Police and army bomb squads need a machine that goes up to a suspect object in place of a person, looks at it, picks it up and carries it away. The object may lie in a train or aircraft aisle, up a flight of stairs or under a parked car. We are a small firm that builds to order, one squad at a time. We want a tracked bomb disposal robot with a jointed arm, a gripper and cameras, driven from a distance.

It must not roll over backwards on steps. If power or the radio link fails, the arm must hold what it carries. It works in rain, mud and dust. Squads charge it from their vehicles' 24 V equipment and service it with hand tools. An operator must see the gripper at work, and the ground ahead and behind.

| Need | Target |
|---|---|
| Yearly volume | 50 |
| Width, for aisles | at most 500 mm |
| Length, ready to drive | at most 1,000 mm |
| Mass with batteries | at most 80 kg |
| Clearance under the body | at least 60 mm |
| Speed on level ground | at least 6 km/h |
| Stairs and ramps | 30° |
| Payload at full reach | 8 kg |
| Reach from the arm's slewing axis | at least 1,500 mm |
| Slewing, each way from straight ahead | at least 100° |
| Height of the main camera | at least 450 mm |
| Supply and call-out time | 24 V, 2 hours |
| Lifting grip | 650 N upward |
| Push on the camera head | 100 N forward |
| Weather | rain and dust kept out |

**Design reasoning**

### What the stairs and the payload ask

I size the drive for the full 80 kg. On a 30° stair the tracks must pull 80 × 9.81 × 0.5 = 392 N. At the belt cord's 107 mm radius that is 21 N m a side. Turning on the spot, at a friction of 0.7 under 448 mm of track, asks about 17 N m.

The arm is worst off stretched level with 8 kg. With estimated masses of 6.0 kg for the upper arm, 3.7 for the forearm and 3.3 for the hand, the shoulder needs about 183 N m, the elbow 104 and the wrist 34. The slewing bearing sees about 260 N m of overturning.

### Wheels inside tracks

Six bare wheels would be lighter. But with 200 mm tyres at 224 mm pitch, the gap between tyres at the height of the hull's underside is 51 mm, and a stair nosing would rise into it and catch the hull. So a lugged rubber belt runs round the three tyres of each side. It is moulded 12 mm short, which tensions it without an adjuster, and steel horns straddle the tyres to keep it on. Linch pins release the wheels.

The tracks take the full 440 mm width and leave a hull 280 mm wide, 260 mm inside. Two 141 mm drive motors end to end would need 282 mm, so I stagger them fore and aft. Each drives one axle by 06B chain, and two more chains tie the three axles together. A side gives 14 N m rated and 42 N m peak, so stairs and tight turns run on overload.

### An arm that folds three times

A shoulder right above the slewing axis would be simplest, but with these links it reaches only 444 + 545 + 370 = 1,359 mm. I put the turret near the rear and carry the shoulder 327 mm forward on two steel cheeks. The upper arm folds back, the forearm forward and the hand back again. The upper arm stops 8° above level, so reach to the middle of the finger pads becomes 327 + 440 + 545 + 370 = 1,682 mm.

Each cheek is 12 mm S355. Its narrowest band is 29.5 mm deep. There up to 214 N m, shared by two cheeks, gives about 90 MPa beside an M5 hole, against a yield of 355 MPa. Two 10 mm dowels, 39 mm apart, take each cheek's moment into the turret block: 130 N m / 0.039 m = 3,300 N each, or 42 MPa in shear.

### Joints that hold without power

A 30:1 spur pair on the shoulder's 90 mm wheel would need a 3 mm pinion. A single-start worm does it in one stage and resists back-driving. Turret, shoulder, elbow and wrist all use hardened 42CrMo4 worms on throated aluminium bronze wheels. I count on 50% efficiency at module 3 and 42% at module 2:

- Shoulder: 14 N m × 30 × 0.50 = 210 N m, for 183 needed.
- Elbow: 12 × 24 × 0.50 = 144 N m, for 104.
- Wrist: 3.2 × 28 × 0.42 = 37.6 N m, for 34.
- Turret: 3 × 36 × 0.42 = 45 N m. Level ground asks only friction and acceleration.

At 50% a worm is on the border of self-locking, so shoulder and elbow motors also have spring brakes. Taper roller bearings take the thrust of these two worms. A crossed roller bearing of 55 × 120 × 15 mm carries the turret.

### Gripping and looking

An M10 screw draws a crosshead that closes both fingers through links. At 1,350 N on the screw each finger presses with about 146 N. Holding 8 kg at a friction of 0.6 takes 65 N. Two fins guide the crosshead, so that a load on one finger does not bend the screw. The claw rolls endlessly with 8.9 N m, enough for 8 kg held 113 mm off its axis. A slip ring feeds the grip motor.

A camera on the arm alone would lose the overview whenever the arm folds. The main camera therefore has its own mast at the rear left corner, with its tilt axis 516 mm above the floor and 50 mm of lift. Small fixed cameras on the hand, the lid and the mast's collar watch the gripper and the ground ahead and behind. Pan and tilt have 0.75 and 0.4 N m, for a camera balanced near its axes. Pushed with 100 N while raised, the lower tube sees 34.5 N m at its cross hole, about 240 MPa. That calls for 7075-T6. The mast folds by hand after one thumb screw is removed.

### Cut metal for fifty robots

At 50 a year, plate, bar and tube cut on general machines suit nearly every piece. The hull is five 6061 plates and a deck, screwed together and sealed; each side plate has its three axle seats bored. Gear cases are milled from billet, with both worm bearing seats in one bore. Cheeks, claw plates and links are laser-cut, then reamed or bored where they locate. The belts need a mould, split on the middle plane and used 100 times a year. Motors, bearings, chains, sprockets, worm wheels, tyres, cameras and radios are bought.

### Power and leads through moving joints

Two 12 V, 8 Ah blocks in series stand under a raised lid. A contactor, opened by the key switch or either stop button, cuts drives and arm. A 9 mm trunk rises through the turret's 28 mm bore, follows the right cheek in a duct and loops across to the upper arm. Thinner trunks lead on past elbow and wrist. Sealed connector blocks sit behind hatches in both arm tubes.

### Building and servicing it

The hull sides get their axles first and are screwed to the floor; motors, chains and end walls follow. The deck is built on the bench with turret drive and most of the electronics, and screwed down; the controller board then goes in through its hatch. Batteries and lid follow, then the anti-flip gear, the hull's two grips, arm, hand and mast. The tracks go on last: belt and three wheels are pushed over the axles' tapered noses together.

The stowed arm lies over the battery lid. With a flat pack, a charger or spare pack on the rear socket must lift it away first.

### Where it meets the brief, and where it does not

The model that follows still lacks the feet and the roll brake called for below. Both hold up its release, and so does the firmware that limits the reach.

**Volume:** met in the choice of processes; only the belts need a mould.

**Width:** met, 440 mm over the track guides. **Length:** met, 906 mm from the anti-flip bar to the wrist motor, though past my own goal of 870.

**Mass:** open. My goal is 64 kg and my tally about 70.0 kg, to be weighed. The feet and the roll brake must share the 10.0 kg left under the limit.

**Clearance:** met, 70 mm under the hull. The anti-flip bar's knee hangs at 35 mm, but a sill lifts it.

**Speed:** met, 190 rpm × 2π × 0.107 m = 7.7 km/h.

**Stairs:** torque is met at peak, 42 N m a side for 21; how long the motors bear that load above their rated 14 must be worked out from their heating. Grip, and the friction that drives the belts, are to be tested. The sprung bar props the robot from about 35° of pitch. Whether that stops it rolling over backwards on a 30° stair isn't shown: the centre of mass must be worked out for the arm's worst pose.

**Payload at full reach:** missed. By estimate the joints hold 8 kg, the wrist so narrowly that its torque must be measured, but the robot tips. Sideways the load alone pulls 8 × (1,682 − 210) = 11,800 kg mm about the edge of the track's lugs, against some 49 × 210 = 10,300 from the hull. Strain sensors in the cheeks let the controller limit the reach, by estimate to 950 mm ahead and 540 mm sideways. That firmware is still to be written and tested. To carry 8 kg at full reach, the hull must get motor-driven feet that fold out ahead and to both sides. Their spread is to be worked out with the arm's own weight and over the whole 120° of slewing each way, and folded they must keep to the brief's width, length and clearance.

**Reach:** met in length, 1,682 mm; whether the robot stands with the empty arm out sideways is still to be calculated. **Slewing:** met, 120° each way. With the full load stretched out, the turret's rated torque turns it only up to about 10° of tilt; on steeper ground the arm must be drawn in first.

**Camera height:** met, 516 mm.

**Supply:** 24 V is met. Drawn in two hours, lead-acid blocks of nominally 192 Wh give only some 140 Wh. That allows an average of about 70 W, which may suit a call-out spent mostly standing, not steady driving. The squads must say how much they drive; if the mean draw then passes 70 W, the pack must grow. Charging from their vehicles is open too, until voltage and time behind the blocking diode are worked out. To be tested.

**Lifting grip:** 650 N puts 650 × 0.181 = 118 N m on the shoulder, within its 210; the whole path is to be tested. The robot weighs 686 N at 70.0 kg and 785 N at the 80 kg limit, so a second person must take part of it. For that the hull has a hand grip at each end, milled from 20 mm plate and held by two M6 screws. The front one stays within the tracks' outline, so that no stair catches it. The rear one sits on the anti-flip gear's hooks and leaves 32 mm for the hand behind the stowed elbow. With half of the 785 N on it, 62 mm behind the hooks, each of its screws is pulled with 393 × 62 / 2 / 8.8 = 1,400 N, about 70 MPa. Both grips are to be tested with a margin for their share of the weight.

**Push on the head:** the mast's tubes bear it, with about 240 MPa at the worst hole against a yield of about 500; its foot, clamp and neck are to be tested.

**Holding without power:** missed at the claw's roll. Spring brakes and worms hold the arm's other joints, and the self-locking M10 screw the grip, to be tested under load and with the radio link cut. The claw's roll has neither, so a load off its axis may turn it. Its motor must get a spring brake that holds more than the 12 N m it gives the claw at peak. That costs room in the hand, and any added length must be checked against the 3.6 N m that the wrist has to spare. **Weather:** gaskets, shaft seals and cable seals are in place; to be tested. **Views:** how near the cameras see the ground, and how far the arm gets under a parked car, are to be drawn. **Hand tools:** hex keys and linch pins free the lid and wheels; refitting a belt by hand, at about 330 N in each run, is to be tried.

design.py (build123d, millimetres) builds the pieces and their assembly, and ends with product, the parts list, where each made piece names the folder of its shop programs. Part 1 of 5:

FILE: design.py
"""Tracked bomb disposal robot: six chained wheels in two belts, a five-axis claw arm folded as a Z, a camera mast."""

import math
from collections import defaultdict
from contextlib import contextmanager
from functools import partial

from build123d import *


RIGHT, LEFT, FORE, AFT, UP, DOWN = (1, 0, 0), (-1, 0, 0), (0, 1, 0), (0, -1, 0), (0, 0, 1), (0, 0, -1)
SIDES = (1, -1)
STANDING, HANGING = (Align.CENTER, Align.CENTER, Align.MIN), (Align.CENTER, Align.CENTER, Align.MAX)

# ISO metric threads, ISO 273 clearance holes, DIN 6885 keys (width: height, depth in the shaft, depth in the hub)
PITCH = {2: 0.4, 2.5: 0.45, 3: 0.5, 4: 0.7, 5: 0.8, 6: 1, 8: 1.25, 10: 1.5, 12: 1, 16: 1}
CLEAR = {2: 2.4, 2.5: 2.9, 3: 3.4, 4: 4.5, 5: 5.5, 6: 6.6, 8: 9}
KEYS = {3: (3, 1.8, 1.4), 6: (6, 3.5, 2.8), 8: (7, 4, 3.3)}
KEY_L, LONG_KEY_L, SINK_D, LEAD_IN, PILOT_PLAY = 25, 28, 2.24, 0.5, 0.06
OPPOSITE = (0, 180)  # the arm's hubs have two keys each
RING_FIT = 0.012  # a bearing ring on an m5 journal or in an M7 seat

# Running gear
CHAIN_P, ROLLER_D, SPROCKET_N, SPROCKET_T, SPROCKET_L = 9.525, 6.35, 15, 5.3, 15  # ISO 606 06B-1
AXLE_LINKS, MOTOR_LINKS = 62, 48
SPROCKET_R = CHAIN_P / 2 / math.sin(math.pi / SPROCKET_N)
AXLE_PITCH = (AXLE_LINKS - SPROCKET_N) / 2 * CHAIN_P
AXLES_Y = (-AXLE_PITCH, 0, AXLE_PITCH)
TYRE_D, TYRE_W, TRACK_X = 200, 50, 189
RIM_D, RIM_SEAT, RIM_INSIDE, RIM_W, HUB_D, SPOKE_W, SPOKE_TURN = 90, 83, 76, 42, 32, 9, -24
BELT_W, BELT_T, CORD_R, LUGS, LUG_H, FIRST_GUIDE = 52, 8, 107, 28, 12, 8
BELT_SQUEEZE = 3  # the belt is 12 short of the path round the tyres, and sinks so far into each end tyre: about 330 N in each run
BELT_RUN = 2 * (AXLE_PITCH - BELT_SQUEEZE)
LUG_SIPE, TYRE_RIB = (2, 1), (78, 1.2)
GUIDE_W, GUIDE_L, GUIDE_H, GUIDE_T, GUIDE_BEND, RIVET_X, RIVET_D = 62, 21, 48, 3, 3, 18, 4.8
SLIT_W, SLIT_PITCH, SLIT_FROM, SLIT_TO = 3, 8, 23, -8  # two slits part each bend of a guide into three ribs
CORD_W, CORD_T = 28, 1.2
HORN_TAPER, HORN_TIP, HORN_R = 22, 11, 4
AXLE_Z = TYRE_D / 2 + BELT_T + LUG_H
AXLE_D, SEAL_LAND, SPACER_L, WHEEL_KEY_X = 20, 25, 7, 27
HUB_DISH, LINCH_D, LINCH_END, AXLE_NOSE = 12, 4.5, 8, (13, 16)
AXLE_BEARING = (20, 42, 12)  # 6004
HOUSING_D, HOUSING_FLANGE, HOUSING_CIRCLE = 50, 5, 62
SPROCKET_FACE = -2 * (AXLE_BEARING[2] + SPACER_L)
AXLE_END = SPROCKET_FACE - 2 * SPROCKET_L

# Hull
HULL_W, HULL_L, CLEARANCE, FLOOR_T, WALL, WALL_H, GASKET_T, DECK_T = 280, 562, 70, 5, 10, 89, 1, 6
GASKET_FREE, FELT_FREE, BATTERY_PAD, LINER_FREE = 1.2, 1.5, (110, 28, 25), 3  # before they are squeezed by 17%, 33%, 29% and 33%
FOAM_T, FOAM_FREE = 0.7, 1  # the closed-cell gaskets under the covers of arm and head, fitted and free
FLOOR_Z = CLEARANCE + FLOOR_T
DECK_Z = FLOOR_Z + WALL_H + GASKET_T + DECK_T
WALL_X, WALL_Y = (HULL_W - WALL) / 2, (HULL_L - WALL) / 2
LINCH_X = TRACK_X + RIM_W / 2 - HUB_DISH + LINCH_D / 2 + 0.25 - HULL_W / 2
SIDE_SCREWS_Y, END_SCREWS_X, CORNER_SCREWS_Z = (-255, -170, -90, 0, 90, 170, 255), (-55, 55), (15, 45, 75)
RIM_SCREWS = [(s * WALL_X, y) for s in SIDES for y in SIDE_SCREWS_Y] + [(x, s * WALL_Y) for s in SIDES for x in END_SCREWS_X]
PORTS_X, PORT_Z, PORT_RECESS = (3, 24), 142, 3  # charger, tether
WALL_BLEND, HOOK_BLEND = 1, 1.5
LID_W, LID_Y, LID_H, LID_TOP, HATCH_W, HATCH_Y = 224, (-47, 281), 20, 3, 200, (-35, 271)
LID_SCREWS = [(s * 106, y) for s in SIDES for y in (-25, 70, 165, 260)] + [(78, y) for y in (-41, WALL_Y - 1)]  # all beside the stowed arm
LID_Z = DECK_Z + GASKET_T
FRONT_CAMERA, SWITCH_X, SWITCH_Z = (-16, 258), 46, 9
STOP_BUTTONS = [(s * 86, 240) for s in SIDES]  # on the lid, outside the outrigger's sweep and too far apart for the arm to hang over both
VENTS = [(s * 40, 9) for s in SIDES]
BULKHEADS, BULKHEAD_OUTLET = [(-121, -110), (-106, -85), (-88, -62)], (0, -20, 10)
SPEAKER_AT, SPEAKER_D, SPEAKER_T, SPEAKER_SINK = (-92, 130), 36, 5.5, 7
DRIVE_D, DRIVE_X, DRIVE_PILOT, DRIVE_CIRCLE = 80, 66, 50, 65
DRIVE_STACK = [(DRIVE_D, 62), (DRIVE_D, 40), (DRIVE_D, 39)]  # two-stage gearhead, flat brushless motor, brake with encoder
DRIVE_Y = AXLE_PITCH - (MOTOR_LINKS - SPROCKET_N) / 2 * CHAIN_P
BRACKET_T, BRACKET_FEET = 10, (-36, 0, 36)
DRIVE_HUB = HULL_W / 2 + AXLE_END - DRIVE_X  # the motor's sprocket has its hub inward, clear of the outer chain
BATTERY, BATTERY_Y, CRADLE_T, CRADLE_GAP = (65, 151, 94), 195.3, 10, 2
CRADLE_SCREWS = [(s * 73, y) for s in SIDES for y in (135, 255)]
TRAY_W, TRAY_T, TRAY_Y, TRAY_EAR, STANDOFF_H = 252, 3, (-34, 108), (68, 98, 130, 196), 5
TRAY_SCREWS = [(s * 119, y) for s in SIDES for y in (-10, 90)]
BOARD, BOARD_AT = (104, 128, 1.6), (-45, 38)
HEAT_SINK, HEAT_SINK_AT, HEAT_POSTS, HEAT_SCREWS = (60, 27, 3), (11, -14.5), [(-2, -11), (21, -11)], [(-2, -21), (21, -21)]  # from the board's middle, under the bridges of shoulder, elbow, turret and grip
THERMAL_PAD_FREE = 2.5  # before it is squeezed by 20%
BOARD_HOLES = [(s * 47, t * 59) for s in SIDES for t in SIDES] + HEAT_POSTS
# Boxed electrics: size, place, and the span of their two M3 screws
UNITS = {"Drive amplifier": ((70, 56, 20), Pos(55, 22), 78), "Data radio": ((70, 22, 14), Pos(55, 66), 78), "Video transmitter": ((70, 22, 14), Pos(55, 92), 78),
         "Main fuse": ((44, 20, 22), Pos(81, 162) * Rot(0, 0, 90), 52)}
FLOOR_UNITS = {"Contactor": ((40, 36, 48), Pos(32, 0), 48), "Negative bus": ((40, 20, 22), Pos(-32, 0), 48)}
EAR_T = 3

# Worm drives
WORM_BEARING, TAPER_BEARING, JOINT_BEARING, SHOULDER_BEARING = (15, 32, 9), (15, 35, 11.75), (20, 37, 9), (30, 47, 9)  # 7002, 30202, 6904, 6906
WORMS = {2: (24, 18.5, 26, 20, WORM_BEARING), 3: (27, 19, 38, 24, TAPER_BEARING)}  # axial module: pitch diameter, core, threaded length, width of the wheel, bearing
WORM_BACKLASH, WHEEL_HUB, HUB_WALL, CASE_W, CASE_WALL, SPINDLE_D = 0.25, 28, 6.5, 50, 3.5, 40


class WormSet:
    """The sizes of a single-start worm, its wheel and their case; sensor_r is the radius at which the wheel's angle is read."""

    def __init__(self, module, teeth, bore, key, sensor_r):
        self.module, self.teeth, self.bore, self.key, self.sensor_r = module, teeth, bore, key, sensor_r
        self.worm_d, self.core, self.thread, self.width, self.bearing = WORMS[module]
        self.lead, self.offset = math.pi * module, (module * teeth + self.worm_d) / 2
        self.hub, self.pocket = bore + 2 * HUB_WALL, module * (teeth + 3) + 1
        self.half = self.pocket / 2 + CASE_WALL


# Flank pressure at rated and peak torque: shoulder 450 and 540, elbow 450 and 520, wrist 300 and 370, turret 270 and 330 MPa; the wheels' bronze bears 660 (DIN 3996)
SHOULDER_SET, ELBOW_SET = WormSet(3, 30, SHOULDER_BEARING[0], 8, 36), WormSet(3, 24, SHOULDER_BEARING[0], 8, 30)
WRIST_SET, TURRET_SET = WormSet(2, 28, JOINT_BEARING[0], 6, 25), WormSet(2, 36, SPINDLE_D, 6, 35)
SHOULDER_HALF, ELBOW_HALF, CASE_HALF = SHOULDER_SET.half, ELBOW_SET.half, WRIST_SET.half
WORM_SHIM = 0.3  # chosen at assembly, to take the play out of the worm's bearings
BEARING_X = WHEEL_HUB / 2 + JOINT_BEARING[2]
PLATE_W, PLATE_T, CAP_T, PLATE_SCREW = 43.8, 7, 4, 17.5
PLATE_SCREWS = [(s * PLATE_SCREW, t * PLATE_SCREW) for s in SIDES for t in SIDES]
MOTOR_D, MOTOR_PILOT, MOTOR_CIRCLE, MOTOR_SHAFT, MOTOR_SHAFT_L = 40, 26, 34, 10, 26  # flange of a 40 mm planetary gearhead
# Gear motors from the flange back, as diameter and length of gearhead, motor and brake
SHOULDER_STACK, WRIST_STACK = [(MOTOR_D, 58), (MOTOR_D, 67), (MOTOR_D, 20)], [(MOTOR_D, 45), (32, 45)]
ELBOW_STACK = [(MOTOR_D, 58), (35, 67), (35, 20)]  # its tail reaches on under the handle's grip
ANGLE_HEAD, TURRET_STACK = (42, 56), [(36, 28), (36, 62)]  # the turret's unit lies across the hull, on a bevel head of this width and length
COVER_T, COVER_FOOT, CROWN = 5, -75, -5  # heights from the worm's axis
TIES, COVER_SCREWS = [[(s * 20, z) for s in SIDES] for z in (CROWN, -21)]
OUTER_KEY_X, CHEEK_KEY_L = 23.9, 14
SENSOR_D, SENSOR_W, SENSOR_FLANGE, SENSOR_SCREW, SENSOR_GAP = 8, 11, 3, 10, 0.5
SENSOR_X = CASE_W / 2 - SENSOR_FLANGE
ELBOW_LID_T, SHOULDER_LID_T, ELBOW_CHIN = 4, 3, 20
WRIST_LID_SCREWS, ELBOW_LID_SCREWS = [[(s * half, t * half) for s in SIDES for t in SIDES] for half in (27, 33.5)]
SHOULDER_LID_SCREWS = [(-40, -40), (-47.5, 32), (47.5, 32), (0, 78.5)]

# Turret
TURRET_Y, TURRET_D, TURRET_TURN, RING_T, SEAL_T, DISC_T = -163, 184, 5, 8, 1, 8
SLEW, SLEW_SPLIT, SLEW_INNER, SLEW_OUTER, SLEW_SINK = (55, 120, 15), 85, 65, 105, 5.4  # crossed roller bearing and its screw circles
RING_BODY, RING_DROP, RING_CIRCLE, TURRET_CASE_H = 134, 17, 156, 44
SPINDLE_BORE, SPINDLE_FLANGE, SPINDLE_FLANGE_T = 28, 76, 4
TURRET_CASE_R, TURRET_CASE_TURNS = 50, (-90, -45, 45, 90)
STOP_R, STOP_TURNS, TURRET_RANGE = 66, (228, 272), 120
DISC_Z = DECK_Z + RING_T + SEAL_T + DISC_T
TURRET_WHEEL_Z = DECK_Z - RING_DROP - TURRET_CASE_H / 2
BLOCK_W, BLOCK_Y, BLOCK_H, CHEEK_T, DUCT_W = 52, (-57, 62), 28, 12, 26
BLOCK_SCREWS = [(s * 18, y) for s in SIDES for y in (-48, 50)]
CHEEK_SCREWS, HARNESS_HOLE, DUCT_SCREWS = [(-33, 13), (33, 9)], (0, 16), [(95, 47), (176, 61.5)]
DUCT_END, DUCT_END_SCREW = -17, (14.5, 15)
TRUNK_D, TRUNK_CLIP = 9, (236, 80)  # the arm's 26-core cable, and its clip's screw on the right cheek
P_CLIP_D = 9  # diameter of the cable, pipe or hose that it holds
P_CLIP_W = 12  # width of the steel band
P_CLIP_T = 0.8  # thickness of the band
P_CLIP_LINER = 1.5  # thickness of the rubber under the band
P_CLIP_BEND = 1.5  # inner radius of the upper leg's bend
P_CLIP_HOLE = 5.3  # screw hole
P_CLIP_HX = 13.0  # from the bundle's axis to the screw
P_CLIP_END = 19.0  # from the bundle's axis to the legs' end
P_CLIP_RUN = 5.03  # straight rubber on the lower leg
P_CLIP_ARC = 283  # how far the rubber goes round the loop
P_CLIP_WIDE = 14.4  # width over the rubber
CLIP_WASHER_T = 1  # it keeps the clip's loop off the swinging upper arm
CLIP_STACK = CLIP_WASHER_T + 2 * P_CLIP_T + 0.2
LOAD_SENSOR_AT, LOAD_SENSOR_D, LOAD_PORT_Z = (80, 24), 10, 7  # where the arm's moment bends the cheeks most
CHEEK_DOWELS, DOWEL_D, DOWEL_L = [(s * 19.5, 13) for s in SIDES], 10, 26  # they carry the arm's moment into the block
TURRET_LAMPS = [(s * 8, BLOCK_Y[1], 17) for s in SIDES]

# Arm: the shoulder from the turret disc's top, the elbow from the shoulder
SHOULDER_AT, ELBOW_AT, FOREARM_L, FOREARM_RISE, HAND_BACK = (327, 115), (-440, -61), 545, 3.5, 165
TUBE_WALL, SPIGOT_L, SPIGOT_SCREWS = 3, 38, [(s * 18, y) for s in SIDES for y in (8, 20)]
TUBE_Z = -SHOULDER_SET.offset
TUBE_L = -ELBOW_AT[0] - ELBOW_HALF - SHOULDER_HALF
SHOULDER_TUBE_SCREWS, ELBOW_TUBE_SCREWS = [(x, -y) for x, y in SPIGOT_SCREWS], [(y - TUBE_L, z) for z, y in SPIGOT_SCREWS]
RAIL_W, RAIL_NECK, RAIL_HEAD, RAIL_SLOT, RAIL_PITCH = 21.2, 15.6, 6, (5.3, 3), 10  # MIL-STD-1913, with its 45 degree faces
HANDLE_W, HANDLE_L = 26, 252
RAIL_ENDS, RAIL_H, RAIL_Y, RAIL_SCREWS = (-60, HANDLE_L / 2), 18, -181, (-45, -15, 15, 45, 75)
RAIL_HOLES, RAIL_HOLE_Z, TIES_Y, TIED_AT = (-30, 0, 30, 60, 90), 7.5, (-30, 30), (15.2, 15)
SIDE_RAIL_L, SIDE_RAIL_H, SIDE_RAIL_Y, SIDE_RAIL_SEAT, SIDE_RAIL_SCREWS, TOOL_SOCKET = 100, 9.5, 235, 4.5, (-35, -5, 35), (62, -12)  # for the bought tool
HANDLE_FEET, HANDLE_SEATS = (10 - HANDLE_L / 2, HANDLE_L / 2 - 9), (38, 20)
SADDLE_W, SADDLE_L, SADDLE_H, SADDLE_BORE = 44, 18, 52, 36  # the handle's rear leg, round the elbow motor
RAIL_SEAT, WRIST_LID_T = 9, 17
TUBE_INLET, TUBE_OUTLET, FOREARM_INLET, FOREARM_OUTLET, HAND_PORT = (16, -194), (-289, 12), (75, 10), (0, 290), (42, -12)  # cable ways
INLET_SLOT, TRUNK_SLOT, SEAL_SQUEEZE, SEAL_SLIT = (44, 10.5), (28, 14), 1.2, 0.4  # the plugs pass these, and split seals then close them
INLET_LEADS, TRUNK_LEADS = [(TRUNK_D - 0.5, -3, 30), (1.8, 15, 30)], [(5.6, 0, 45)]  # bore, place along the slot and slope of each lead in its seal
MOTOR_PORT_D, ELBOW_MOTOR_PORT, WRIST_MOTOR_PORT = 14, (-14, -199), (0, 305)
SENSOR_PORT_D, ELBOW_SENSOR_PORT, WRIST_SENSOR_PORT = 9, (-295, -2.5), (0, 315)
DRAIN_D, TUBE_DRAINS, FOREARM_DRAINS = 4.5, (-50, -300), (49, 326)
HARNESS_D, HAND_PORT_D, YOKE_PORT_D, YOKE_PORT_Z = 18, 14, 9, 18.5
SPLITTER, ARM_SPLITTER, FOREARM_SPLITTER, UPPER_SPLITTER_Y, FOREARM_SPLITTER_Y = (18, 16, 14), (36, 36, 14), (36, 36, 10), -294, 332
SPLITTER_SCREWS = [(RAIL_Y + HANDLE_FEET[0] - UPPER_SPLITTER_Y, s * 14) for s in SIDES]
MOTOR_SOCKETS, SENSOR_SOCKETS = [(9, s * 8) for s in SIDES], [(-11, s * 6) for s in SIDES]  # one for each lead, facing the hatch
ARM_HATCH, HATCH_COVER, HATCH_SCREWS = (60, 37, 6), (80, 46, 2), [(s * 35, t * 15) for s in SIDES for t in SIDES]
FOREARM_W, FOREARM_H, FOREARM_WALL, FOREARM_X, FOREARM_TUBE_Y = 25, 50, 2.5, -53.5, (110, 485)
TONGUE_L, TONGUE_SCREWS, HUB_FACE, HUB_KEY_X = 45, (12, 33), 52, 36

# Hand: y runs from the wrist axis to the finger tips
HAND_X, HAND_W, HAND_R, HAND_LOW, HAND_HIGH, HAND_COVER_T = 66, 48, 33, -26, 45, 3
HAND_WALL_Y, HEAD_Y, HEAD_L = 118, 126, 48
HAND_HUMP, HAND_COVER_STEP, HAND_COVER_SCREWS = (42, HAND_HIGH - 20, 20), 1, [(3, -27), (-2, 27), (122, 7)]
HEAD_SCREWS = [(s * 18.5, z) for s in SIDES for z in (-20.5, 39.5)]
CLAW_CAMERA_Y, CLAW_LAMP = 137, (13, 27)
ROLL_BEARING, SCREW_BEARING, PINION_BUSH = (30, 42, 7), (10, 22, 9), (6, 8, 6)  # 6806, 3900, ISO 3547
ROLL_MODULE, ROLL_TEETH, ROLL_PINION, ROLL_W, ROLL_BACKLASH, ROLL_SEAT_Y = 0.8, 50, 18, 8, 0.08, 144
ROLL_OFFSET = ROLL_MODULE * (ROLL_TEETH + ROLL_PINION) / 2
ROLL_STUB_D, ROLL_STUB_L, ROLL_STUB_Z = PINION_BUSH[0] - 0.04, 7, ROLL_W + 0.5
ROLL_MOTOR_D, ROLL_PILOT, ROLL_CIRCLE, ROLL_SHAFT, ROLL_SHAFT_L, ROLL_HUB = 28, 16, 22, 8, 16, (12, 14)
SMALL_MOTOR_D, SMALL_MOTOR_L, SMALL_CIRCLE, SMALL_SHAFT, GRIP_MOTOR_Y = 22, 76, 15, 4, 163
GRIP_SHAFT, GRIP_KEY, GRIP_COLLAR = 6, (2, 8), (13, 12)  # DIN 6885 key 2 x 2 x 8
SLIP_RING_D, SLIP_RING_L, SLIP_RING_Y = 12.5, 18, 58
PINION_HUB, SHAFT_FLAT, SLIP_ROTOR, GRIP_THREAD = 6, 1.5, 19, (12, 74)
BASE_Y, BASE_L, BASE_W, BASE_H = 182, 20, 27, 44
BASE_SCREWS = [(s * 9, t * 17) for s in SIDES for t in SIDES]
YOKE_SCREWS = [(197.5, s * 10.5) for s in SIDES]
KNUCKLE, FINGER_PIN, CROSS_PIN, FINGER_L, FINGER_W, PAD = (245, 53), (28, -10), (222, 12), 147, 26, (44, 2)
LINK_T, PIVOT_D, PIVOT_PLAY, JAW_STROKE = 5, 6, 0.5, 26
NOTCH_W, NOTCH_SLOPE, NOTCH_R, NOTCH_EDGE = 30, 30, 10, 2  # the V in each finger tip that hooks round a pipe
JAW_STOP = BASE_Y + 2 + GRIP_THREAD[1] - CROSS_PIN[0] - JAW_STROKE  # the crosshead's face that meets the stop washer
CROSS_H, CROSS_PLAY = 38, 0.1  # the crosshead over its flats, and its play between the fins
FIN_W, FIN_L, FIN_BACK, FIN_TIP, FIN_ROOT, FIN_LEAD = 10, 58, 38, 24, 6, (0.5, 2)
SCREW_SPACER_L = BASE_L - 2 - SCREW_BEARING[2] + 0.5
LINK_RUN = (KNUCKLE[0] + FINGER_PIN[0] - CROSS_PIN[0], KNUCKLE[1] + FINGER_PIN[1] - CROSS_PIN[1])
LINK_L = math.hypot(*LINK_RUN)

# Mast: heights from the floor
MAST_AT, HINGE_Z, FOLD, MAST_D, MAST_TOP_D, MAST_TAIL = (-119, -292), 202, 60, 16, 12, 34
MAST_WALL, MAST_TOP_WALL = 1.8, 1.5
FOOT_W, FOOT_T, FOOT_SCREWS_Y, FOLD_PIN_D, FOLD_ARM, FORK_PLAY = 22, 10, (34, 50), 10, 19, 0.3
FOLD_PIN = tuple(Vector((MAST_D + FOLD_PIN_D) / 2, FOLD_ARM).rotate(Axis.Z, -FOLD))[:2]
COLLAR_Z, COLLAR_W, COLLAR_H, COLLAR_BACK, CLAMP_SCREWS = 285, 24, 30, -19, [(-13.5, -9), (-13.5, 9)]
MAST_LIFT, DOG_Z, DOG_SLOT = 50, 8, 3.2  # a screw in the collar runs in a slot of the slider
SOCKET_D, SOCKET_L, AERIAL_Z, AERIAL_T, NECK_Z, NECK_D, YOKE_Z, TILT_Z, TILT = 19, 20, 413, 2.5, 418, 34, 441, 516, 27
AERIALS, AERIAL_CIRCLE, MAST_PIN_Z, MAST_PORT_Z = [(-65, 0), (27, -47)], 27.5, -12, -38
MAST_PORT = (20, 6)  # the head's lead goes in here
PAN_BEARING = (17, 26, 5)  # 6803
PAN_MODULE, PAN_TEETH, PAN_PINION, PAN_W, PAN_BACKLASH, PAN_TURN, PAN_CEILING = 0.5, 48, 24, 5, 0.05, 60, 24
PAN_OFFSET = PAN_MODULE * (PAN_TEETH + PAN_PINION) / 2
PAN_AT = (PAN_OFFSET * math.cos(math.radians(PAN_TURN)), PAN_OFFSET * math.sin(math.radians(PAN_TURN)))
MICRO_T, MICRO_SINK, MICRO_SCREWS = 10, 2.8, [(-10, -4), (-10, 4)]
YOKE_W, YOKE_BASE_W, YOKE_L, YOKE_H, YOKE_GAP, YOKE_FLOOR, YOKE_STEP, YOKE_COVER_T = 75, 66, 56, 86, 50, 34, 8, 2.5
YOKE_ROOM, YOKE_ROOM_X, YOKE_ROOM_Z, TILT_SEAL = (32, 70, 4), 28, 48, (16, 3.5)
NECK_T, NECK_SCREWS = 3, [(s * 29, t * 24) for s in SIDES for t in SIDES]
SEAM_DEPTH = 0.5
YOKE_COVER_SCREWS = [(s * 22, 42) for s in SIDES]
HEAD_LAMPS = [(s * 19, YOKE_L / 2, 11) for s in SIDES]
SHELL, SHELL_LID_T, SHELL_SCREWS = (44, 58, 42), 2, [(s * 18.5, t * 25.5) for s in SIDES for t in SIDES]
SHELL_VENT, SHELL_VENT_D = (12, 12), 5
ZOOM, ZOOM_SCREWS, WINDOW_D, WINDOW_T, TRUNNION_D = (28, 42, 32), [(0, -10), (0, 14)], 28, 2, 8
TRUNNION_FLATS = 11  # a hexagon for a socket
REAR_CAMERA_X, STUD_L, SOCKET_HEIGHTS = -6.8, 7, (30, 9)

# Anti-flip gear: (y, z) on the robot
HOOK_X, HOOK_HEAD, HOOK_W, HOOK_T, HOOK_SCREWS_Y, HOOK_SEAT = 94, 27, 22, 19, (-262, -240), 8
CROSS_BAR, CROSS_BAR_Z = (222, 29, 8), 111.5
# Hull grips: one on the front wall, one on the hooks' rear faces, both with their screws at HOOK_X
HOOK_BACK, HOOK_GRIP_Z, FRONT_GRIP_Z, FRONT_REACH, REAR_REACH = 25, 11, 100, 50, 69
GRIP_LEG, GRIP_BAR, GRIP_H, GRIP_SEAT, GRIP_BLEND = 18, 14, 20, 20, 4
CLEVIS_W, CLEVIS_GAP, CLEVIS_SCREWS = 26, 10.4, [(s * 9, t * 8) for s in SIDES for t in SIDES]
STRUT_TOP, BAR_PIVOT, STRUT_FOOT, BAR_TIP, BAR_T, BAR_LIFT = (-338, 152), (-323, 88), (-465, 57), (-494, 80), 10, 44
BAR_KNEE, BAR_HOLLOW = (-438, 47), (-435, 64)
SKID_D, SKID_WALL, SKID_L = 20, 2, 120
STRUT_FORK, STRUT_THROAT, STRUT_PISTON = 18, 17, 72
STRUT_L = math.dist(STRUT_TOP, STRUT_FOOT)
STRUT_STROKE = STRUT_L - (Vector(BAR_PIVOT) + (Vector(STRUT_FOOT) - BAR_PIVOT).rotate(Axis.Z, -BAR_LIFT) - STRUT_TOP).length


# ---------------------------------------------------------------- features


def spot(point, out, x=None):
    """A frame at a point of a face, with z out of that face."""
    return Location(Plane(origin=point, x_dir=x, z_dir=out))


def ring(d, count, start=0):
    return [polar(d / 2, start + k * 360 / count) for k in range(count)]


def polar(r, angle):
    return r * math.cos(math.radians(angle)), r * math.sin(math.radians(angle))


def on(out, level, points=((0, 0),)):
    """Frames on the face that looks toward out and lies at level; points give the other two coordinates."""
    k = [abs(c) for c in out].index(1)
    return [spot((*p[:k], level, *p[k:]), out) for p in points]


def block(xs, ys, zs, mode=Mode.ADD):
    with Locations(Pos(*[sum(pair) / 2 for pair in (xs, ys, zs)])):
        Box(*[abs(b - a) for a, b in (xs, ys, zs)], mode=mode)


def across(width, middle=0):
    return middle - width / 2, middle + width / 2


def boss(frames, d, height):
    with Locations(*frames):
        Cylinder(d / 2, height, align=STANDING)


def drilled(frames, d, depth):
    with Locations(*frames):
        Cylinder(d / 2, depth, align=HANGING, mode=Mode.SUBTRACT)


def sunk(frames, d, mouth):
    with Locations(*frames):
        Cone(d / 2, mouth / 2, (mouth - d) / 2, align=HANGING, mode=Mode.SUBTRACT)


def tapped(frames, m, depth):
    """A blind thread, and the tap drill three pitches deeper."""
    drilled(frames, m, depth)
    drilled(frames, m - PITCH[m], depth + 3 * PITCH[m])


def countersunk(frames, m, depth):
    drilled(frames, CLEAR[m], depth)
    sunk(frames, CLEAR[m], SINK_D * m)


def pinned(out, width, points, m):
    """Holes across a hub or fork for a screw pin: a close hole in the near half, a thread in the far one."""
    drilled(on(out, sum(out) * width / 2, points), m + 0.1, width / 2)
    drilled(on(out, 0, points), m, width / 2)


def seat(frames, d, depth):
    """A fitting bore with its lead-in."""
    drilled(frames, d, depth)
    sunk(frames, d, d + 2 * LEAD_IN)


def cornered(corners, arcs):
    """A face through corners (u, v) or (u, v, size): size is a radius, or the leg of a chamfer."""
    points, ends = [Vector(c[:2]) for c in corners], []
    for k, (p, corner) in enumerate(zip(points, corners)):
        a, b = (points[k - 1] - p).normalized(), (points[(k + 1) % len(points)] - p).normalized()
        size, half = sum(corner[2:]), math.radians(a.get_angle(b)) / 2
        leg = size / math.tan(half) if arcs else size
        ends.append((p + a * leg, p + (a + b).normalized() * (size / math.sin(half) - size) if size else p, p + b * leg))
    edges = []
    for (start, middle, end), following in zip(ends, ends[1:] + ends[:1]):
        if start != end:
            edges.append(Edge.make_three_point_arc(start, middle, end) if arcs else Edge.make_line(start, end))
        if end != following[0]:
            edges.append(Edge.make_line(end, following[0]))
    return Face(Wire(edges))


def outline(*corners, mode=Mode.ADD):
    """Adds a polygon with rounded corners to the sketch."""
    add(cornered(corners, True), mode=mode)


def wrapped(*circles):
    """Adds the outline of a string laid anticlockwise round circles (u, v, r); a negative r is a hollow."""
    runs = []
    for (*a, r), (*b, s) in zip(circles, circles[1:] + circles[:1]):
        way = Vector(b) - Vector(a)
        normal = way.normalized().rotate(Axis.Z, -math.degrees(math.acos((r - s) / way.length)))
        runs.append((Vector(a) + normal * r, Vector(b) + normal * s))
    edges = []
    for (start, end), following in zip(runs, runs[1:] + runs[:1]):
        edges.append(Edge.make_line(start, end))
        if end != following[0]:
            edges.append(Edge.make_tangent_arc(end, end - start, following[0]))
    add(Face(Wire(edges)))


def turned(*corners, mode=Mode.ADD):
    """Revolves corners (diameter, z) or (diameter, z, chamfer) about z."""
    revolve(Plane.XZ * cornered([(c[0] / 2, *c[1:]) for c in corners], False), Axis.Z, mode=mode)


def sleeve(bore, d, z0, z1, edge=0):
    turned((bore, z0), (d, z0, edge), (d, z1, edge), (bore, z1))


def keyseat(d, width, z, length=KEY_L, turns=(0,)):
    """DIN 6885 seats in a shaft along z, turned from its +x side."""
    slot = cornered([(s * width / 2, t * length / 2, width / 2) for s, t in ((1, 1), (-1, 1), (-1, -1), (1, -1))], True)
    for turn in turns:
        extrude(Rot(0, 0, turn) * (Plane.YZ.offset(d / 2 - KEYS[width][1]) * Pos(0, z) * slot), width, dir=polar(1, turn), mode=Mode.SUBTRACT)


def keyway(d, width, frame=Location(), turns=(0,)):
    """DIN 6885 ways through a hub along z, turned from its +x side."""
    with Locations(*[frame * Rot(0, 0, turn) for turn in turns]):
        Box(d / 2 + KEYS[width][2], width, 200, align=(Align.MIN, Align.CENTER, Align.CENTER), mode=Mode.SUBTRACT)


def key_slot(d, end, length, turn=0, width=3):
    """An open slot for a motor shaft's key, through the wall of a hub along z, turned from its +x side."""
    half = width / 2 + 0.05
    slot = cornered([(s * half, t * length, half) for s, t in ((1, 1), (-1, 1), (-1, -1), (1, -1))], True)
    extrude(Rot(0, 0, turn) * (Plane.YZ.offset(d / 2 - 1) * Pos(0, end) * slot), d, dir=polar(1, turn), mode=Mode.SUBTRACT)


def gear_face(module, teeth, backlash):
    """Involute teeth of 20 degrees, one of them on +x."""
    pitch, pressure = module * teeth / 2, math.radians(20)
    base, root, tip = pitch * math.cos(pressure), pitch - 1.25 * module, pitch + module

    def half(r):
        rolled = math.acos(min(base / r, 1))
        return math.degrees(math.pi / 2 / teeth - backlash / 2 / pitch + math.tan(pressure) - pressure - math.tan(rolled) + rolled)

    low, edges = max(base, root), []
    for k in range(teeth):
        at = k * 360 / teeth
        for s in SIDES:
            edges.append(Edge.make_three_point_arc(*[polar(r, at + s * half(r)) for r in (low, (low + tip) / 2, tip)]))
            if low > root:
                edges.append(Edge.make_line(*[polar(r, at + s * half(r)) for r in (root, low)]))
        edges.append(Edge.make_three_point_arc(*[polar(tip, at + s * half(tip)) for s in (-1, 0, 1)]))
        edges.append(Edge.make_line(polar(root, at + half(root)), polar(root, at + 360 / teeth - half(root))))
    return Face(Wire(edges))


# ---------------------------------------------------------------- hull


def unit_screws(units):
    return [tuple((place * Pos(s * span / 2, 0)).position)[:2] for _, place, span in units.values() for s in SIDES]


def bracket_screws():
    return [(s * (DRIVE_X + BRACKET_T / 2), s * DRIVE_Y + y) for s in SIDES for y in BRACKET_FEET]


def make_floor():
    with BuildPart() as floor:
        with BuildSketch():
            Rectangle(HULL_W, HULL_L)
        extrude(amount=FLOOR_T)
        countersunk(on(DOWN, 0, RIM_SCREWS), 4, FLOOR_T)
        countersunk(on(DOWN, 0, bracket_screws()), 5, FLOOR_T)
        drilled(on(DOWN, 0, CRADLE_SCREWS), 4, FLOOR_T)
        drilled(on(DOWN, 0, unit_screws(FLOOR_UNITS)), 3, FLOOR_T)
    return floor.part


def make_hull_side():
    axles = [(y, AXLE_Z - FLOOR_Z) for y in AXLES_Y]
    with BuildPart() as side:
        Box(WALL, HULL_L, WALL_H, align=STANDING)
        seat(on(RIGHT, WALL / 2, axles), HOUSING_D, WALL)
        drilled(on(RIGHT, WALL / 2, [(y + u, z + v) for y, z in axles for u, v in ring(HOUSING_CIRCLE, 4, 45)]), 5, WALL)
        countersunk(on(RIGHT, WALL / 2, [(s * WALL_Y, z) for s in SIDES for z in CORNER_SCREWS_Z]), 4, WALL)
        for out, z in ((UP, WALL_H), (DOWN, 0)):
            tapped(on(out, z, [(0, y) for y in SIDE_SCREWS_Y]), 4, 12.5)
    return side.part


def end_wall(outside):
    half = WALL_X - WALL / 2
    with BuildPart() as wall:
        Box(2 * half, WALL, WALL_H, align=STANDING)
        fillet(wall.faces().sort_by(Axis((0, 0, 0), outside))[-1].edges(), WALL_BLEND)
        for out, x in ((RIGHT, half), (LEFT, -half)):
            tapped(on(out, x, [(0, z) for z in CORNER_SCREWS_Z]), 4, 12.5)
        for out, z in ((UP, WALL_H), (DOWN, 0)):
            tapped(on(out, z, [(x, 0) for x in END_SCREWS_X]), 4, 12.5)
    return wall.part


def make_front_wall():
    blank, (x, z) = end_wall(FORE), SPEAKER_AT
    with BuildPart() as wall:
        add(blank)
        drilled(on(AFT, -WALL / 2, [(x, z - FLOOR_Z)]), SPEAKER_D + 0.4, SPEAKER_SINK)
        drilled(on(AFT, -WALL / 2, [(x + u, z - FLOOR_Z + v) for u, v in [(0, 0)] + ring(18, 6)]), 4.5, WALL)  # speaker grille
        drilled(on(FORE, WALL / 2, [(s * HOOK_X, FRONT_GRIP_Z - FLOOR_Z) for s in SIDES]), 6, WALL)  # front grip
    return wall.part


def make_rear_wall():
    blank = end_wall(AFT)
    with BuildPart() as wall:
        add(blank)
        with BuildSketch(Plane.XZ.offset(WALL / 2)):
            with Locations((sum(PORTS_X) / 2 + 1, PORT_Z - FLOOR_Z)):
                RectangleRounded(46, 19, 5)
        extrude(amount=-PORT_RECESS, mode=Mode.SUBTRACT)
        drilled(on(AFT, -WALL / 2, [(x, PORT_Z - FLOOR_Z) for x in PORTS_X]), 12, WALL)  # M12 x 1 panel sockets
    return wall.part


def hatch(mode=Mode.SUBTRACT):
    with Locations((0, sum(HATCH_Y) / 2)):
        RectangleRounded(HATCH_W, HATCH_Y[1] - HATCH_Y[0], 11, mode=mode)


def lid_outline():
    with Locations((0, sum(LID_Y) / 2)):
        RectangleRounded(LID_W, LID_Y[1] - LID_Y[0], 8)


def make_deck():
    with BuildPart() as deck:
        with BuildSketch():
            Rectangle(HULL_W, HULL_L)
            hatch()
            with Locations((0, TURRET_Y)):
                Circle(RING_BODY / 2 + 0.2, mode=Mode.SUBTRACT)
        extrude(amount=-DECK_T)
        fillet(deck.faces().sort_by(Axis.Z)[-1].outer_wire().edges(), WALL_BLEND)
        countersunk(on(UP, 0, RIM_SCREWS), 4, DECK_T)
        drilled(on(UP, 0, LID_SCREWS + TRAY_SCREWS), 4, DECK_T)
        drilled(on(UP, 0, [(MAST_AT[0], MAST_AT[1] + y) for y in FOOT_SCREWS_Y]), 5, DECK_T)
        drilled(on(UP, 0, [(x, TURRET_Y + y) for x, y in ring(RING_CIRCLE, 8, 22.5)]), 6, DECK_T)
        drilled(on(UP, 0, [(s * HOOK_X, y) for s in SIDES for y in HOOK_SCREWS_Y]), 6, DECK_T)
        drilled(on(UP, 0, BULKHEADS), 12, DECK_T)  # M12 x 1 bulkhead connectors
    return deck.part


def make_deck_gasket():
    with BuildPart() as gasket:
        with BuildSketch():
            Rectangle(HULL_W, HULL_L)
            RectangleRounded(HULL_W - 2 * WALL, HULL_L - 2 * WALL, 3, mode=Mode.SUBTRACT)
        extrude(amount=GASKET_FREE)
        drilled(on(DOWN, 0, RIM_SCREWS), CLEAR[4], GASKET_FREE)
    return gasket.part


def make_lid_gasket():
    with BuildPart() as gasket:
        with BuildSketch():
            lid_outline()
            hatch()
        extrude(amount=GASKET_FREE)
        drilled(on(DOWN, 0, LID_SCREWS), CLEAR[4], GASKET_FREE)
    return gasket.part


def make_lid():
    with BuildPart() as lid:
        with BuildSketch():
            lid_outline()
        extrude(amount=LID_H)
        fillet(lid.faces().sort_by(Axis.Z)[-1].edges(), WALL_BLEND)
        with BuildSketch():
            hatch(Mode.ADD)
        extrude(amount=LID_H - LID_TOP, mode=Mode.SUBTRACT)
        countersunk(on(UP, LID_H, LID_SCREWS), 4, LID_H)
        drilled(on(FORE, LID_Y[1], VENTS), 12, LID_Y[1] - HATCH_Y[1])  # M12 x 1 vents let the batteries' gas out at the hull's highest place
        drilled(on(UP, LID_H, [FRONT_CAMERA]), 6, LID_TOP)
        drilled(on(UP, LID_H, STOP_BUTTONS), 16.2, LID_TOP)  # IEC 60947-5-1 16 mm cut-outs
        drilled(on(AFT, LID_Y[0], [(SWITCH_X, SWITCH_Z)]), 12, HATCH_Y[0] - LID_Y[0])
    return lid.part


def make_motor_bracket():
    foot = FLOOR_Z - AXLE_Z
    with BuildPart() as bracket:
        with BuildSketch():
            outline((-44, foot), (44, foot), (44, 38, 14), (-44, 38, 14))
        extrude(amount=BRACKET_T)
        seat(on(DOWN, 0), DRIVE_PILOT, BRACKET_T)
        countersunk(on(UP, BRACKET_T, ring(DRIVE_CIRCLE, 4, 45)), 6, BRACKET_T)
        tapped(on(AFT, foot, [(x, BRACKET_T / 2) for x in BRACKET_FEET]), 5, 11)
    return bracket.part


def make_battery_cradle():
    inner, rear, front = BATTERY[0] + CRADLE_GAP, BATTERY_Y - BATTERY[1] / 2 - CRADLE_GAP, WALL_Y - WALL / 2 - 1
    with BuildPart() as cradle:
        with BuildSketch():
            outline((-81, rear - 6, 3), (81, rear - 6, 3), (81, front, 3), (inner, front, 3), (inner, rear), (-inner, rear), (-inner, front, 3), (-81, front, 3))
        extrude(amount=CRADLE_T)
        drilled(on(DOWN, 0, CRADLE_SCREWS), 5.2, CRADLE_T)
    return cradle.part


def make_battery_pad():
    with BuildPart() as pad:
        with BuildSketch():
            RectangleRounded(*BATTERY_PAD[:2], 2, align=(Align.CENTER, Align.MAX))
        extrude(amount=BATTERY_PAD[2] / 2, both=True)
    return pad.part


def make_electronics_tray():
    """Its ear holds the fuses beside the batteries, right under the lid."""
    half, (rear, front), (left, throat, near, far) = TRAY_W / 2, TRAY_Y, TRAY_EAR
    with BuildPart() as tray:
        with BuildSketch():
            outline(*[(*p, 5) for p in ((-half, rear), (half, rear), (half, far), (left, far), (left, near), (throat, near), (throat, front), (-half, front))])
            with Locations((60, -19)):
                RectangleRounded(84, 22, 6, mode=Mode.SUBTRACT)  # cable way
            with Locations((BOARD_AT[0], -9)):
                RectangleRounded(84, 36, 6, mode=Mode.SUBTRACT)  # the harness plugs hang here
        extrude(amount=-TRAY_T)
        drilled(on(UP, 0, TRAY_SCREWS), CLEAR[4], TRAY_T)
        drilled(on(UP, 0, unit_screws(UNITS) + [(BOARD_AT[0] + x, BOARD_AT[1] + y) for x, y in BOARD_HOLES + HEAT_SCREWS]), 3, TRAY_T)
    return tray.part


def heat_plate(thickness):
    with BuildPart() as plate:
        with BuildSketch():
            with Locations(HEAT_SINK_AT):
                RectangleRounded(*HEAT_SINK[:2], 3)
        extrude(amount=thickness)
        drilled(on(DOWN, 0, HEAT_POSTS), 9, thickness)
    return plate.part


def make_heat_sink():
    """It leads the bridges' heat from the pad under the board into the tray, and so into the deck."""
    blank = heat_plate(HEAT_SINK[2])
    with BuildPart() as sink:
        add(blank)
        countersunk(on(UP, HEAT_SINK[2], HEAT_SCREWS), 3, HEAT_SINK[2])
    return sink.part


def make_controller_board():
    with BuildPart() as board:
        Box(*BOARD, align=STANDING)
        drilled(on(DOWN, 0, BOARD_HOLES), 3.2, BOARD[2])
    return board.part


# ---------------------------------------------------------------- running gear


def make_axle_housing():
    bore, width = AXLE_BEARING[1] - RING_FIT, AXLE_BEARING[2]
    floor, body = -2 * width - SPACER_L, HOUSING_D - PILOT_PLAY
    with BuildPart() as housing:
        turned((36, floor - 2), (body, floor - 2, 1), (body, 0), (74, 0), (74, HOUSING_FLANGE, 0.5), (50, HOUSING_FLANGE), (50, 10, 0.5), (bore, 10, 1), (bore, floor), (36, floor))
        turned((bore - 1, 0), (44.5, 0), (44.5, 1.85), (bore - 1, 1.85), mode=Mode.SUBTRACT)  # DIN 472 groove
        drilled(on(DOWN, 0, ring(HOUSING_CIRCLE, 4, 45)), CLEAR[5], HOUSING_FLANGE)
    return housing.part


def shaft_end(out, z):
    """The recess for an end washer's pilot, and the M6 thread of its screw."""
    drilled(on(out, z), 12, 3)
    tapped(on(out, z), 6, 16)


def make_axle():
    """Its tapered nose draws an end wheel out against the belt."""
    end, tip, wheel = AXLE_END + 0.3, LINCH_X + LINCH_END, AXLE_D - PILOT_PLAY
    with BuildPart() as axle:
        turned((0, end), (AXLE_D, end, 0.5), (AXLE_D, 0), (SEAL_LAND, 0), (SEAL_LAND, 12, 0.8), (wheel, 12), (wheel, tip - AXLE_NOSE[1]), (AXLE_NOSE[0], tip), (0, tip))
        for z in (AXLE_END + SPROCKET_L + 1, WHEEL_KEY_X):
            keyseat(AXLE_D, 6, z)
        shaft_end(DOWN, end)
        drilled(on(RIGHT, AXLE_D / 2, [(0, LINCH_X)]), LINCH_D + 0.2, AXLE_D)
    return axle.part


def spacer(bore, d, length):
    with BuildPart() as tube:
        sleeve(bore + 0.1, d, 0, length, 0.3)
    return tube.part


def make_bearing_spacer():
    return spacer(AXLE_D, 26, SPACER_L)


def make_sprocket_spacer():
    with BuildPart() as tube:
        sleeve(AXLE_D + 0.1, 32, 0, SPROCKET_L, 0.3)
        keyway(AXLE_D, 6)
    return tube.part


def end_washer(d):
    with BuildPart() as washer:
        turned((0, -2.5), (11.8, -2.5, 0.3), (11.8, 0), (d, 0), (d, 2, 0.5), (0, 2))
        countersunk(on(UP, 2), 6, 4.5)
    return washer.part


def make_small_end_washer():
    return end_washer(25)


def make_end_washer():
    return end_washer(31)


def make_large_end_washer():
    return end_washer(38)


def make_rim():
    half, hub_end = RIM_W / 2, HULL_W / 2 + 12 - TRACK_X
    with BuildPart() as rim:
        turned((AXLE_D, hub_end, 0.5), (HUB_D, hub_end, 0.5), (HUB_D, -half), (RIM_D, -half, 0.5), (RIM_D, 3 - half), (RIM_SEAT, 3 - half),
               (RIM_SEAT, half - 3), (RIM_D, half - 3), (RIM_D, half, 0.5), (RIM_INSIDE - 2, half), (HUB_D + 6, half - HUB_DISH), (AXLE_D, half - HUB_DISH))
        with BuildSketch(Plane.XY.offset(-half)) as windows:
            Circle(RIM_INSIDE / 2)
            Circle(HUB_D / 2 + 1, mode=Mode.SUBTRACT)
            with PolarLocations(RIM_D / 4, 3):
                Rectangle(RIM_D / 2, SPOKE_W, mode=Mode.SUBTRACT)
            fillet(windows.vertices(), 6.5)
        extrude(amount=RIM_W, mode=Mode.SUBTRACT)
        keyway(AXLE_D, 6)
    return rim.part


def belt_station(k):
    """The frame on the belt's inner face k pitches from the first guide: x along the belt, z outward."""
    bend, run = math.pi * CORD_R, BELT_RUN
    s = (math.radians(90 + FIRST_GUIDE) * CORD_R + k * 2 * (bend + run) / LUGS) % (2 * (bend + run))
    half, s = divmod(s, bend + run)
    return Rot(0, 0, 180 * half) * Pos(max(s - bend, 0) - run / 2, 0) * Rot(0, 0, 180 - 180 * min(s / bend, 1)) * spot((0, TYRE_D / 2, 0), FORE, RIGHT)


def make_belt_cord():
    with BuildPart() as cord:
        with BuildSketch():
            SlotCenterToCenter(BELT_RUN, 2 * CORD_R)
            SlotCenterToCenter(BELT_RUN, 2 * (CORD_R - CORD_T), mode=Mode.SUBTRACT)
        extrude(amount=CORD_W / 2, both=True)
    return cord.part


def moulded_belt():
    cord = make_belt_cord()
    with BuildPart() as lug:
        with BuildSketch(Plane.XY.offset(BELT_T - 2)):
            Rectangle(30, BELT_W - 0.5)
        with BuildSketch(Plane.XY.offset(BELT_T + LUG_H)):
            Rectangle(19, BELT_W - 9)
        loft()
        block(across(LUG_SIPE[0]), across(BELT_W), across(2 * LUG_SIPE[1], BELT_T + LUG_H), Mode.SUBTRACT)
    with BuildPart() as belt:
        with BuildSketch():
            SlotCenterToCenter(BELT_RUN, TYRE_D + 2 * BELT_T)
            SlotCenterToCenter(BELT_RUN, TYRE_D, mode=Mode.SUBTRACT)
        extrude(amount=BELT_W / 2, both=True)
        with Locations(*[belt_station(k + 0.5) for k in range(LUGS)]):
            add(lug.part)
        with Locations(*[belt_station(k) for k in range(LUGS)]):
            Box(GUIDE_L + 0.6, GUIDE_W, 2 * GUIDE_T, mode=Mode.SUBTRACT)  # the guides lie flush
        add(cord, mode=Mode.SUBTRACT)
        with GridLocations(BELT_RUN / 4, 2 * CORD_R - CORD_T, 4, 2):
            Box(8, CORD_T, BELT_W, mode=Mode.SUBTRACT)  # the mould's blades hold the cord by its edges
    return belt.part


def make_belt():
    blank = moulded_belt()
    with BuildPart() as belt:
        add(blank)
        drilled([belt_station(k) * Pos(0, s * RIVET_X, BELT_T + 1) for k in range(LUGS) for s in SIDES], RIVET_D + 0.1, BELT_T)
    return belt.part


def make_track_guide():
    half, tip = GUIDE_W / 2, GUIDE_T - GUIDE_H
    with BuildPart() as guide:
        with BuildSketch(Plane.YZ):
            outline((half, tip), (half, GUIDE_T, GUIDE_BEND + GUIDE_T), (-half, GUIDE_T, GUIDE_BEND + GUIDE_T), (-half, tip),
                    (GUIDE_T - half, tip), (GUIDE_T - half, 0, GUIDE_BEND), (half - GUIDE_T, 0, GUIDE_BEND), (half - GUIDE_T, tip))
        extrude(amount=GUIDE_L / 2, both=True)
        with BuildSketch(Plane.XZ):
            outline((GUIDE_L / 2, GUIDE_L), (-GUIDE_L / 2, GUIDE_L), (-GUIDE_L / 2, tip + HORN_TAPER), (-HORN_TIP / 2, tip, HORN_R), (HORN_TIP / 2, tip, HORN_R), (GUIDE_L / 2, tip + HORN_TAPER))
        extrude(amount=GUIDE_W, both=True, mode=Mode.INTERSECT)
        for s in SIDES:
            for t in SIDES:
                block(across(SLIT_W, s * SLIT_PITCH / 2), (t * SLIT_FROM, t * GUIDE_W), (SLIT_TO, GUIDE_L), Mode.SUBTRACT)
        drilled(on(DOWN, 0, [(0, s * RIVET_X) for s in SIDES]), RIVET_D + 0.1, GUIDE_T)
    return guide.part

# ---------------------------------------------------------------- worm drives


def worm(gears, nose):
    """A single-start right-hand worm along z. The motor's shaft enters the nose, and its key the slot. The tail's bearing is pressed on, the nose's is pushed on."""
    (journal, _, width), tail, core, lead = gears.bearing, gears.half - WORM_SHIM, gears.core, gears.lead
    tip, root, half = gears.worm_d + 2 * gears.module, gears.worm_d - 2.5 * gears.module, gears.thread / 2
    gap = [(d / 2, lead / 4 + (d - gears.worm_d) / 2 * math.tan(math.radians(20))) for d in (root, tip + 1)]
    with BuildPart() as groove:
        with BuildLine():
            Helix(lead, lead, gears.worm_d / 2)
        with BuildSketch(Plane.XZ):
            outline(*gap, *[(r, -z) for r, z in reversed(gap)])
        sweep(is_frenet=True)
    with BuildPart() as shaft:
        turned((0, 0.3 - tail), (journal + RING_FIT, 0.3 - tail, 0.5), (journal + RING_FIT, width - tail), (core, width - tail), (core, -half - 2.5), (tip, 2 - half), (tip, half - 2),
               (core, half + 2.5), (core, nose - width), (journal, nose - width), (journal, nose - 0.3, 0.5), (0, nose - 0.3))
        for k in range(-3, 3):
            add(Pos(0, 0, (k + 0.25) * lead) * Rot(0, 0, 90) * groove.part, mode=Mode.SUBTRACT)
        seat(on(UP, nose - 0.3), MOTOR_SHAFT, 21)
        key_slot(MOTOR_SHAFT, nose, 19)
    return shaft.part


def make_worm():
    return worm(WRIST_SET, CASE_HALF)


def make_elbow_worm():
    return worm(ELBOW_SET, ELBOW_HALF)


def make_shoulder_worm():
    return worm(SHOULDER_SET, SHOULDER_HALF + SPIGOT_L)


def motor_flange():
    """The pilot, shaft hole and screws of a 40 mm gear motor that stands on top of a plate."""
    drilled(on(UP, PLATE_T), 22, PLATE_T)
    seat(on(UP, PLATE_T), MOTOR_PILOT, 2.5)
    countersunk(on(DOWN, 0, ring(MOTOR_CIRCLE, 4, 45)), 4, PLATE_T)


def make_motor_plate():
    with BuildPart() as plate:
        with BuildSketch():
            RectangleRounded(PLATE_W, PLATE_W, 2)
        extrude(amount=PLATE_T)
        motor_flange()
        drilled(on(DOWN, 0, PLATE_SCREWS), CLEAR[4], PLATE_T)
    return plate.part


def make_worm_cap():
    with BuildPart() as cap:
        with BuildSketch():
            RectangleRounded(PLATE_W, PLATE_W, 2)
        extrude(amount=CAP_T)
        drilled(on(DOWN, 0), 22, 0.6)  # clears the bearing's inner ring
        drilled(on(DOWN, 0, PLATE_SCREWS), CLEAR[4], CAP_T)
    return cap.part


def arch(foot, crown):
    """Adds the round-topped section of the elbow and wrist cases."""
    outline((-CASE_W / 2, foot), (CASE_W / 2, foot), (CASE_W / 2, crown + CASE_W / 2, CASE_W / 2), (-CASE_W / 2, crown + CASE_W / 2, CASE_W / 2))


def make_arched_motor_plate():
    with BuildPart() as plate:
        with BuildSketch():
            arch(-MOTOR_D / 2, CROWN)
        extrude(amount=PLATE_T)
        motor_flange()
        drilled(on(DOWN, 0, TIES), 4, PLATE_T)
    return plate.part


def make_case_cover():
    with BuildPart() as cover:
        with BuildSketch():
            arch(COVER_FOOT, CROWN)
        extrude(amount=COVER_T)
        drilled(on(DOWN, 0), 22, 0.6)  # clears the bearing's inner ring
        countersunk(on(UP, COVER_T, TIES), 4, COVER_T)
        drilled(on(DOWN, 0, COVER_SCREWS), CLEAR[3], COVER_T)
    return cover.part


def sensor_seat(gears):
    """The read head's bore and thread in the right wall, and a recess for its flange."""
    y, half = gears.sensor_r, SENSOR_W / 2
    recess = cornered([(y + s * half, z, half) for s, z in ((1, half), (-1, half), (-1, -SENSOR_SCREW - half), (1, -SENSOR_SCREW - half))], True)
    extrude(Plane.YZ.offset(SENSOR_X) * recess, SENSOR_FLANGE, dir=RIGHT, mode=Mode.SUBTRACT)
    seat(on(RIGHT, SENSOR_X, [(y, 0)]), SENSOR_D + 0.1, SENSOR_X)
    drilled(on(RIGHT, SENSOR_X, [(y, -SENSOR_SCREW)]), 3, SENSOR_X)


def wheel_room(gears, bearing, face):
    """The wheel's pocket, open at the left face, and the right bearing's seat behind it."""
    seat(on(LEFT, face), gears.pocket, WHEEL_HUB / 2 - face)
    seat(on(LEFT, WHEEL_HUB / 2), bearing[1] - RING_FIT, bearing[2])
    drilled(on(LEFT, 0), bearing[1] - 4, CASE_W)
    sensor_seat(gears)


def lid_spigot(gears, bearing, face):
    """The lid's pilot in the wheel's pocket, and the left bearing's seat in it."""
    boss(on(RIGHT, face), gears.pocket - PILOT_PLAY, -face - WHEEL_HUB / 2)
    seat(on(RIGHT, -WHEEL_HUB / 2), bearing[1] - RING_FIT, bearing[2])
    drilled(on(RIGHT, 0), bearing[1] - 3.5, 2 * CASE_W)


def arched_case(gears, bearing, lid_screws, chin=0):
    half, axis = gears.half, gears.offset
    with BuildPart() as case:
        with BuildSketch(Plane.XZ):
            arch(-half, axis + CROWN)
        extrude(amount=half, both=True)
        if chin:
            fillet(case.edges().filter_by(Axis.X).group_by(Axis.Z)[0], chin)
        wheel_room(gears, bearing, -CASE_W / 2)
        for out, y in ((AFT, -half), (FORE, half)):
            seat(on(out, y, [(0, axis)]), gears.bearing[1], 2 * half)  # H7: the outer rings are pushed in, and shut in by cover and motor plate
        drilled(on(AFT, -half, [(x, axis + z) for x, z in TIES]), CLEAR[4], 2 * half)
        tapped(on(AFT, -half, [(x, axis + z) for x, z in COVER_SCREWS]), 3, 6)
        tapped(on(LEFT, -CASE_W / 2, lid_screws), 4, 10)
    return case.part


def make_wrist_case():
    return arched_case(WRIST_SET, JOINT_BEARING, WRIST_LID_SCREWS)


def tube_spigot(frame):
    """The square plug that a case has for the upper arm's tube."""
    with Locations(frame * Pos(0, SPIGOT_L / 2, 0)):
        Box(PLATE_W, SPIGOT_L, PLATE_W)
    for out in (UP, DOWN):
        tapped([frame * s for s in on(out, out[2] * PLATE_W / 2, SPIGOT_SCREWS)], 5, 10.5)


def make_elbow_case():
    blank, middle = arched_case(ELBOW_SET, SHOULDER_BEARING, ELBOW_LID_SCREWS, ELBOW_CHIN), TUBE_Z - ELBOW_AT[1]
    with BuildPart() as case:
        add(blank)
        tube_spigot(Pos(0, ELBOW_HALF, middle) * Rot(0, 90, 0))
        drilled(on(FORE, ELBOW_HALF + SPIGOT_L, [(0, middle)]), 30, SPIGOT_L - 8)  # lightens the plug
    return case.part


def make_elbow_lid():
    face, half = -CASE_W / 2, ELBOW_HALF
    with BuildPart() as lid:
        with BuildSketch(Plane.YZ.offset(face)):
            outline((-half, -half, ELBOW_CHIN), (half, -half, ELBOW_CHIN), (half, half, 6), (-half, half, 6))
        extrude(amount=-ELBOW_LID_T)
        lid_spigot(ELBOW_SET, SHOULDER_BEARING, face)
        countersunk(on(LEFT, face - ELBOW_LID_T, ELBOW_LID_SCREWS), 4, ELBOW_LID_T)
    return lid.part


def shoulder_outline():
    top = SHOULDER_SET.offset + CASE_W / 2
    outline((-SHOULDER_HALF, -SHOULDER_HALF, 30), (SHOULDER_HALF, -SHOULDER_HALF, SHOULDER_HALF), (SHOULDER_HALF, top), (-SHOULDER_HALF, top))


def make_shoulder_case():
    """Drawn like the other cases, with the worm on top; it is fitted upside down."""
    face, axis, nose = SHOULDER_LID_T - CASE_W / 2, SHOULDER_SET.offset, SHOULDER_HALF + SPIGOT_L
    with BuildPart() as case:
        with BuildSketch(Plane.YZ.offset(face)):
            shoulder_outline()
        extrude(amount=CASE_W - SHOULDER_LID_T)
        tube_spigot(Pos(0, SHOULDER_HALF, axis))
        wheel_room(SHOULDER_SET, SHOULDER_BEARING, face)
        for out, y in ((AFT, -SHOULDER_HALF), (FORE, nose)):
            seat(on(out, y, [(0, axis)]), TAPER_BEARING[1], SHOULDER_HALF + nose)
            tapped(on(out, y, [(x, axis + z) for x, z in PLATE_SCREWS]), 4, 10.5)
        tapped(on(LEFT, face, SHOULDER_LID_SCREWS), 3, 8)
    return case.part


def make_shoulder_lid():
    with BuildPart() as lid:
        with BuildSketch(Plane.YZ.offset(-CASE_W / 2)):
            shoulder_outline()
        extrude(amount=SHOULDER_LID_T)
        lid_spigot(SHOULDER_SET, SHOULDER_BEARING, SHOULDER_LID_T - CASE_W / 2)
        countersunk(on(LEFT, -CASE_W / 2, SHOULDER_LID_SCREWS), 3, SHOULDER_LID_T)
    return lid.part


def wheel_shaft(gears, tail, nose, keys_z, seat_l):
    with BuildPart() as shaft:
        sleeve(0, gears.bore, 0.3 - tail, nose - 0.3, 0.5)
        for z in keys_z:
            keyseat(gears.bore, gears.key, z, seat_l, OPPOSITE)
        shaft_end(DOWN, 0.3 - tail)
        shaft_end(UP, nose - 0.3)
    return shaft.part


def make_joint_shaft():
    return wheel_shaft(WRIST_SET, BEARING_X, HUB_FACE, (0, HUB_KEY_X), KEY_L)


def make_elbow_shaft():
    """Its keys, like the shoulder's, are square-ended and bear over their whole length."""
    return wheel_shaft(ELBOW_SET, BEARING_X, HUB_FACE, (0, OUTER_KEY_X + LONG_KEY_L / 2), LONG_KEY_L + ELBOW_SET.key)


def make_shoulder_shaft():
    end = BLOCK_W / 2 + CHEEK_T
    return wheel_shaft(SHOULDER_SET, end, end, [s * (OUTER_KEY_X + LONG_KEY_L / 2) for s in (-1, 0, 1)], LONG_KEY_L + SHOULDER_SET.key)
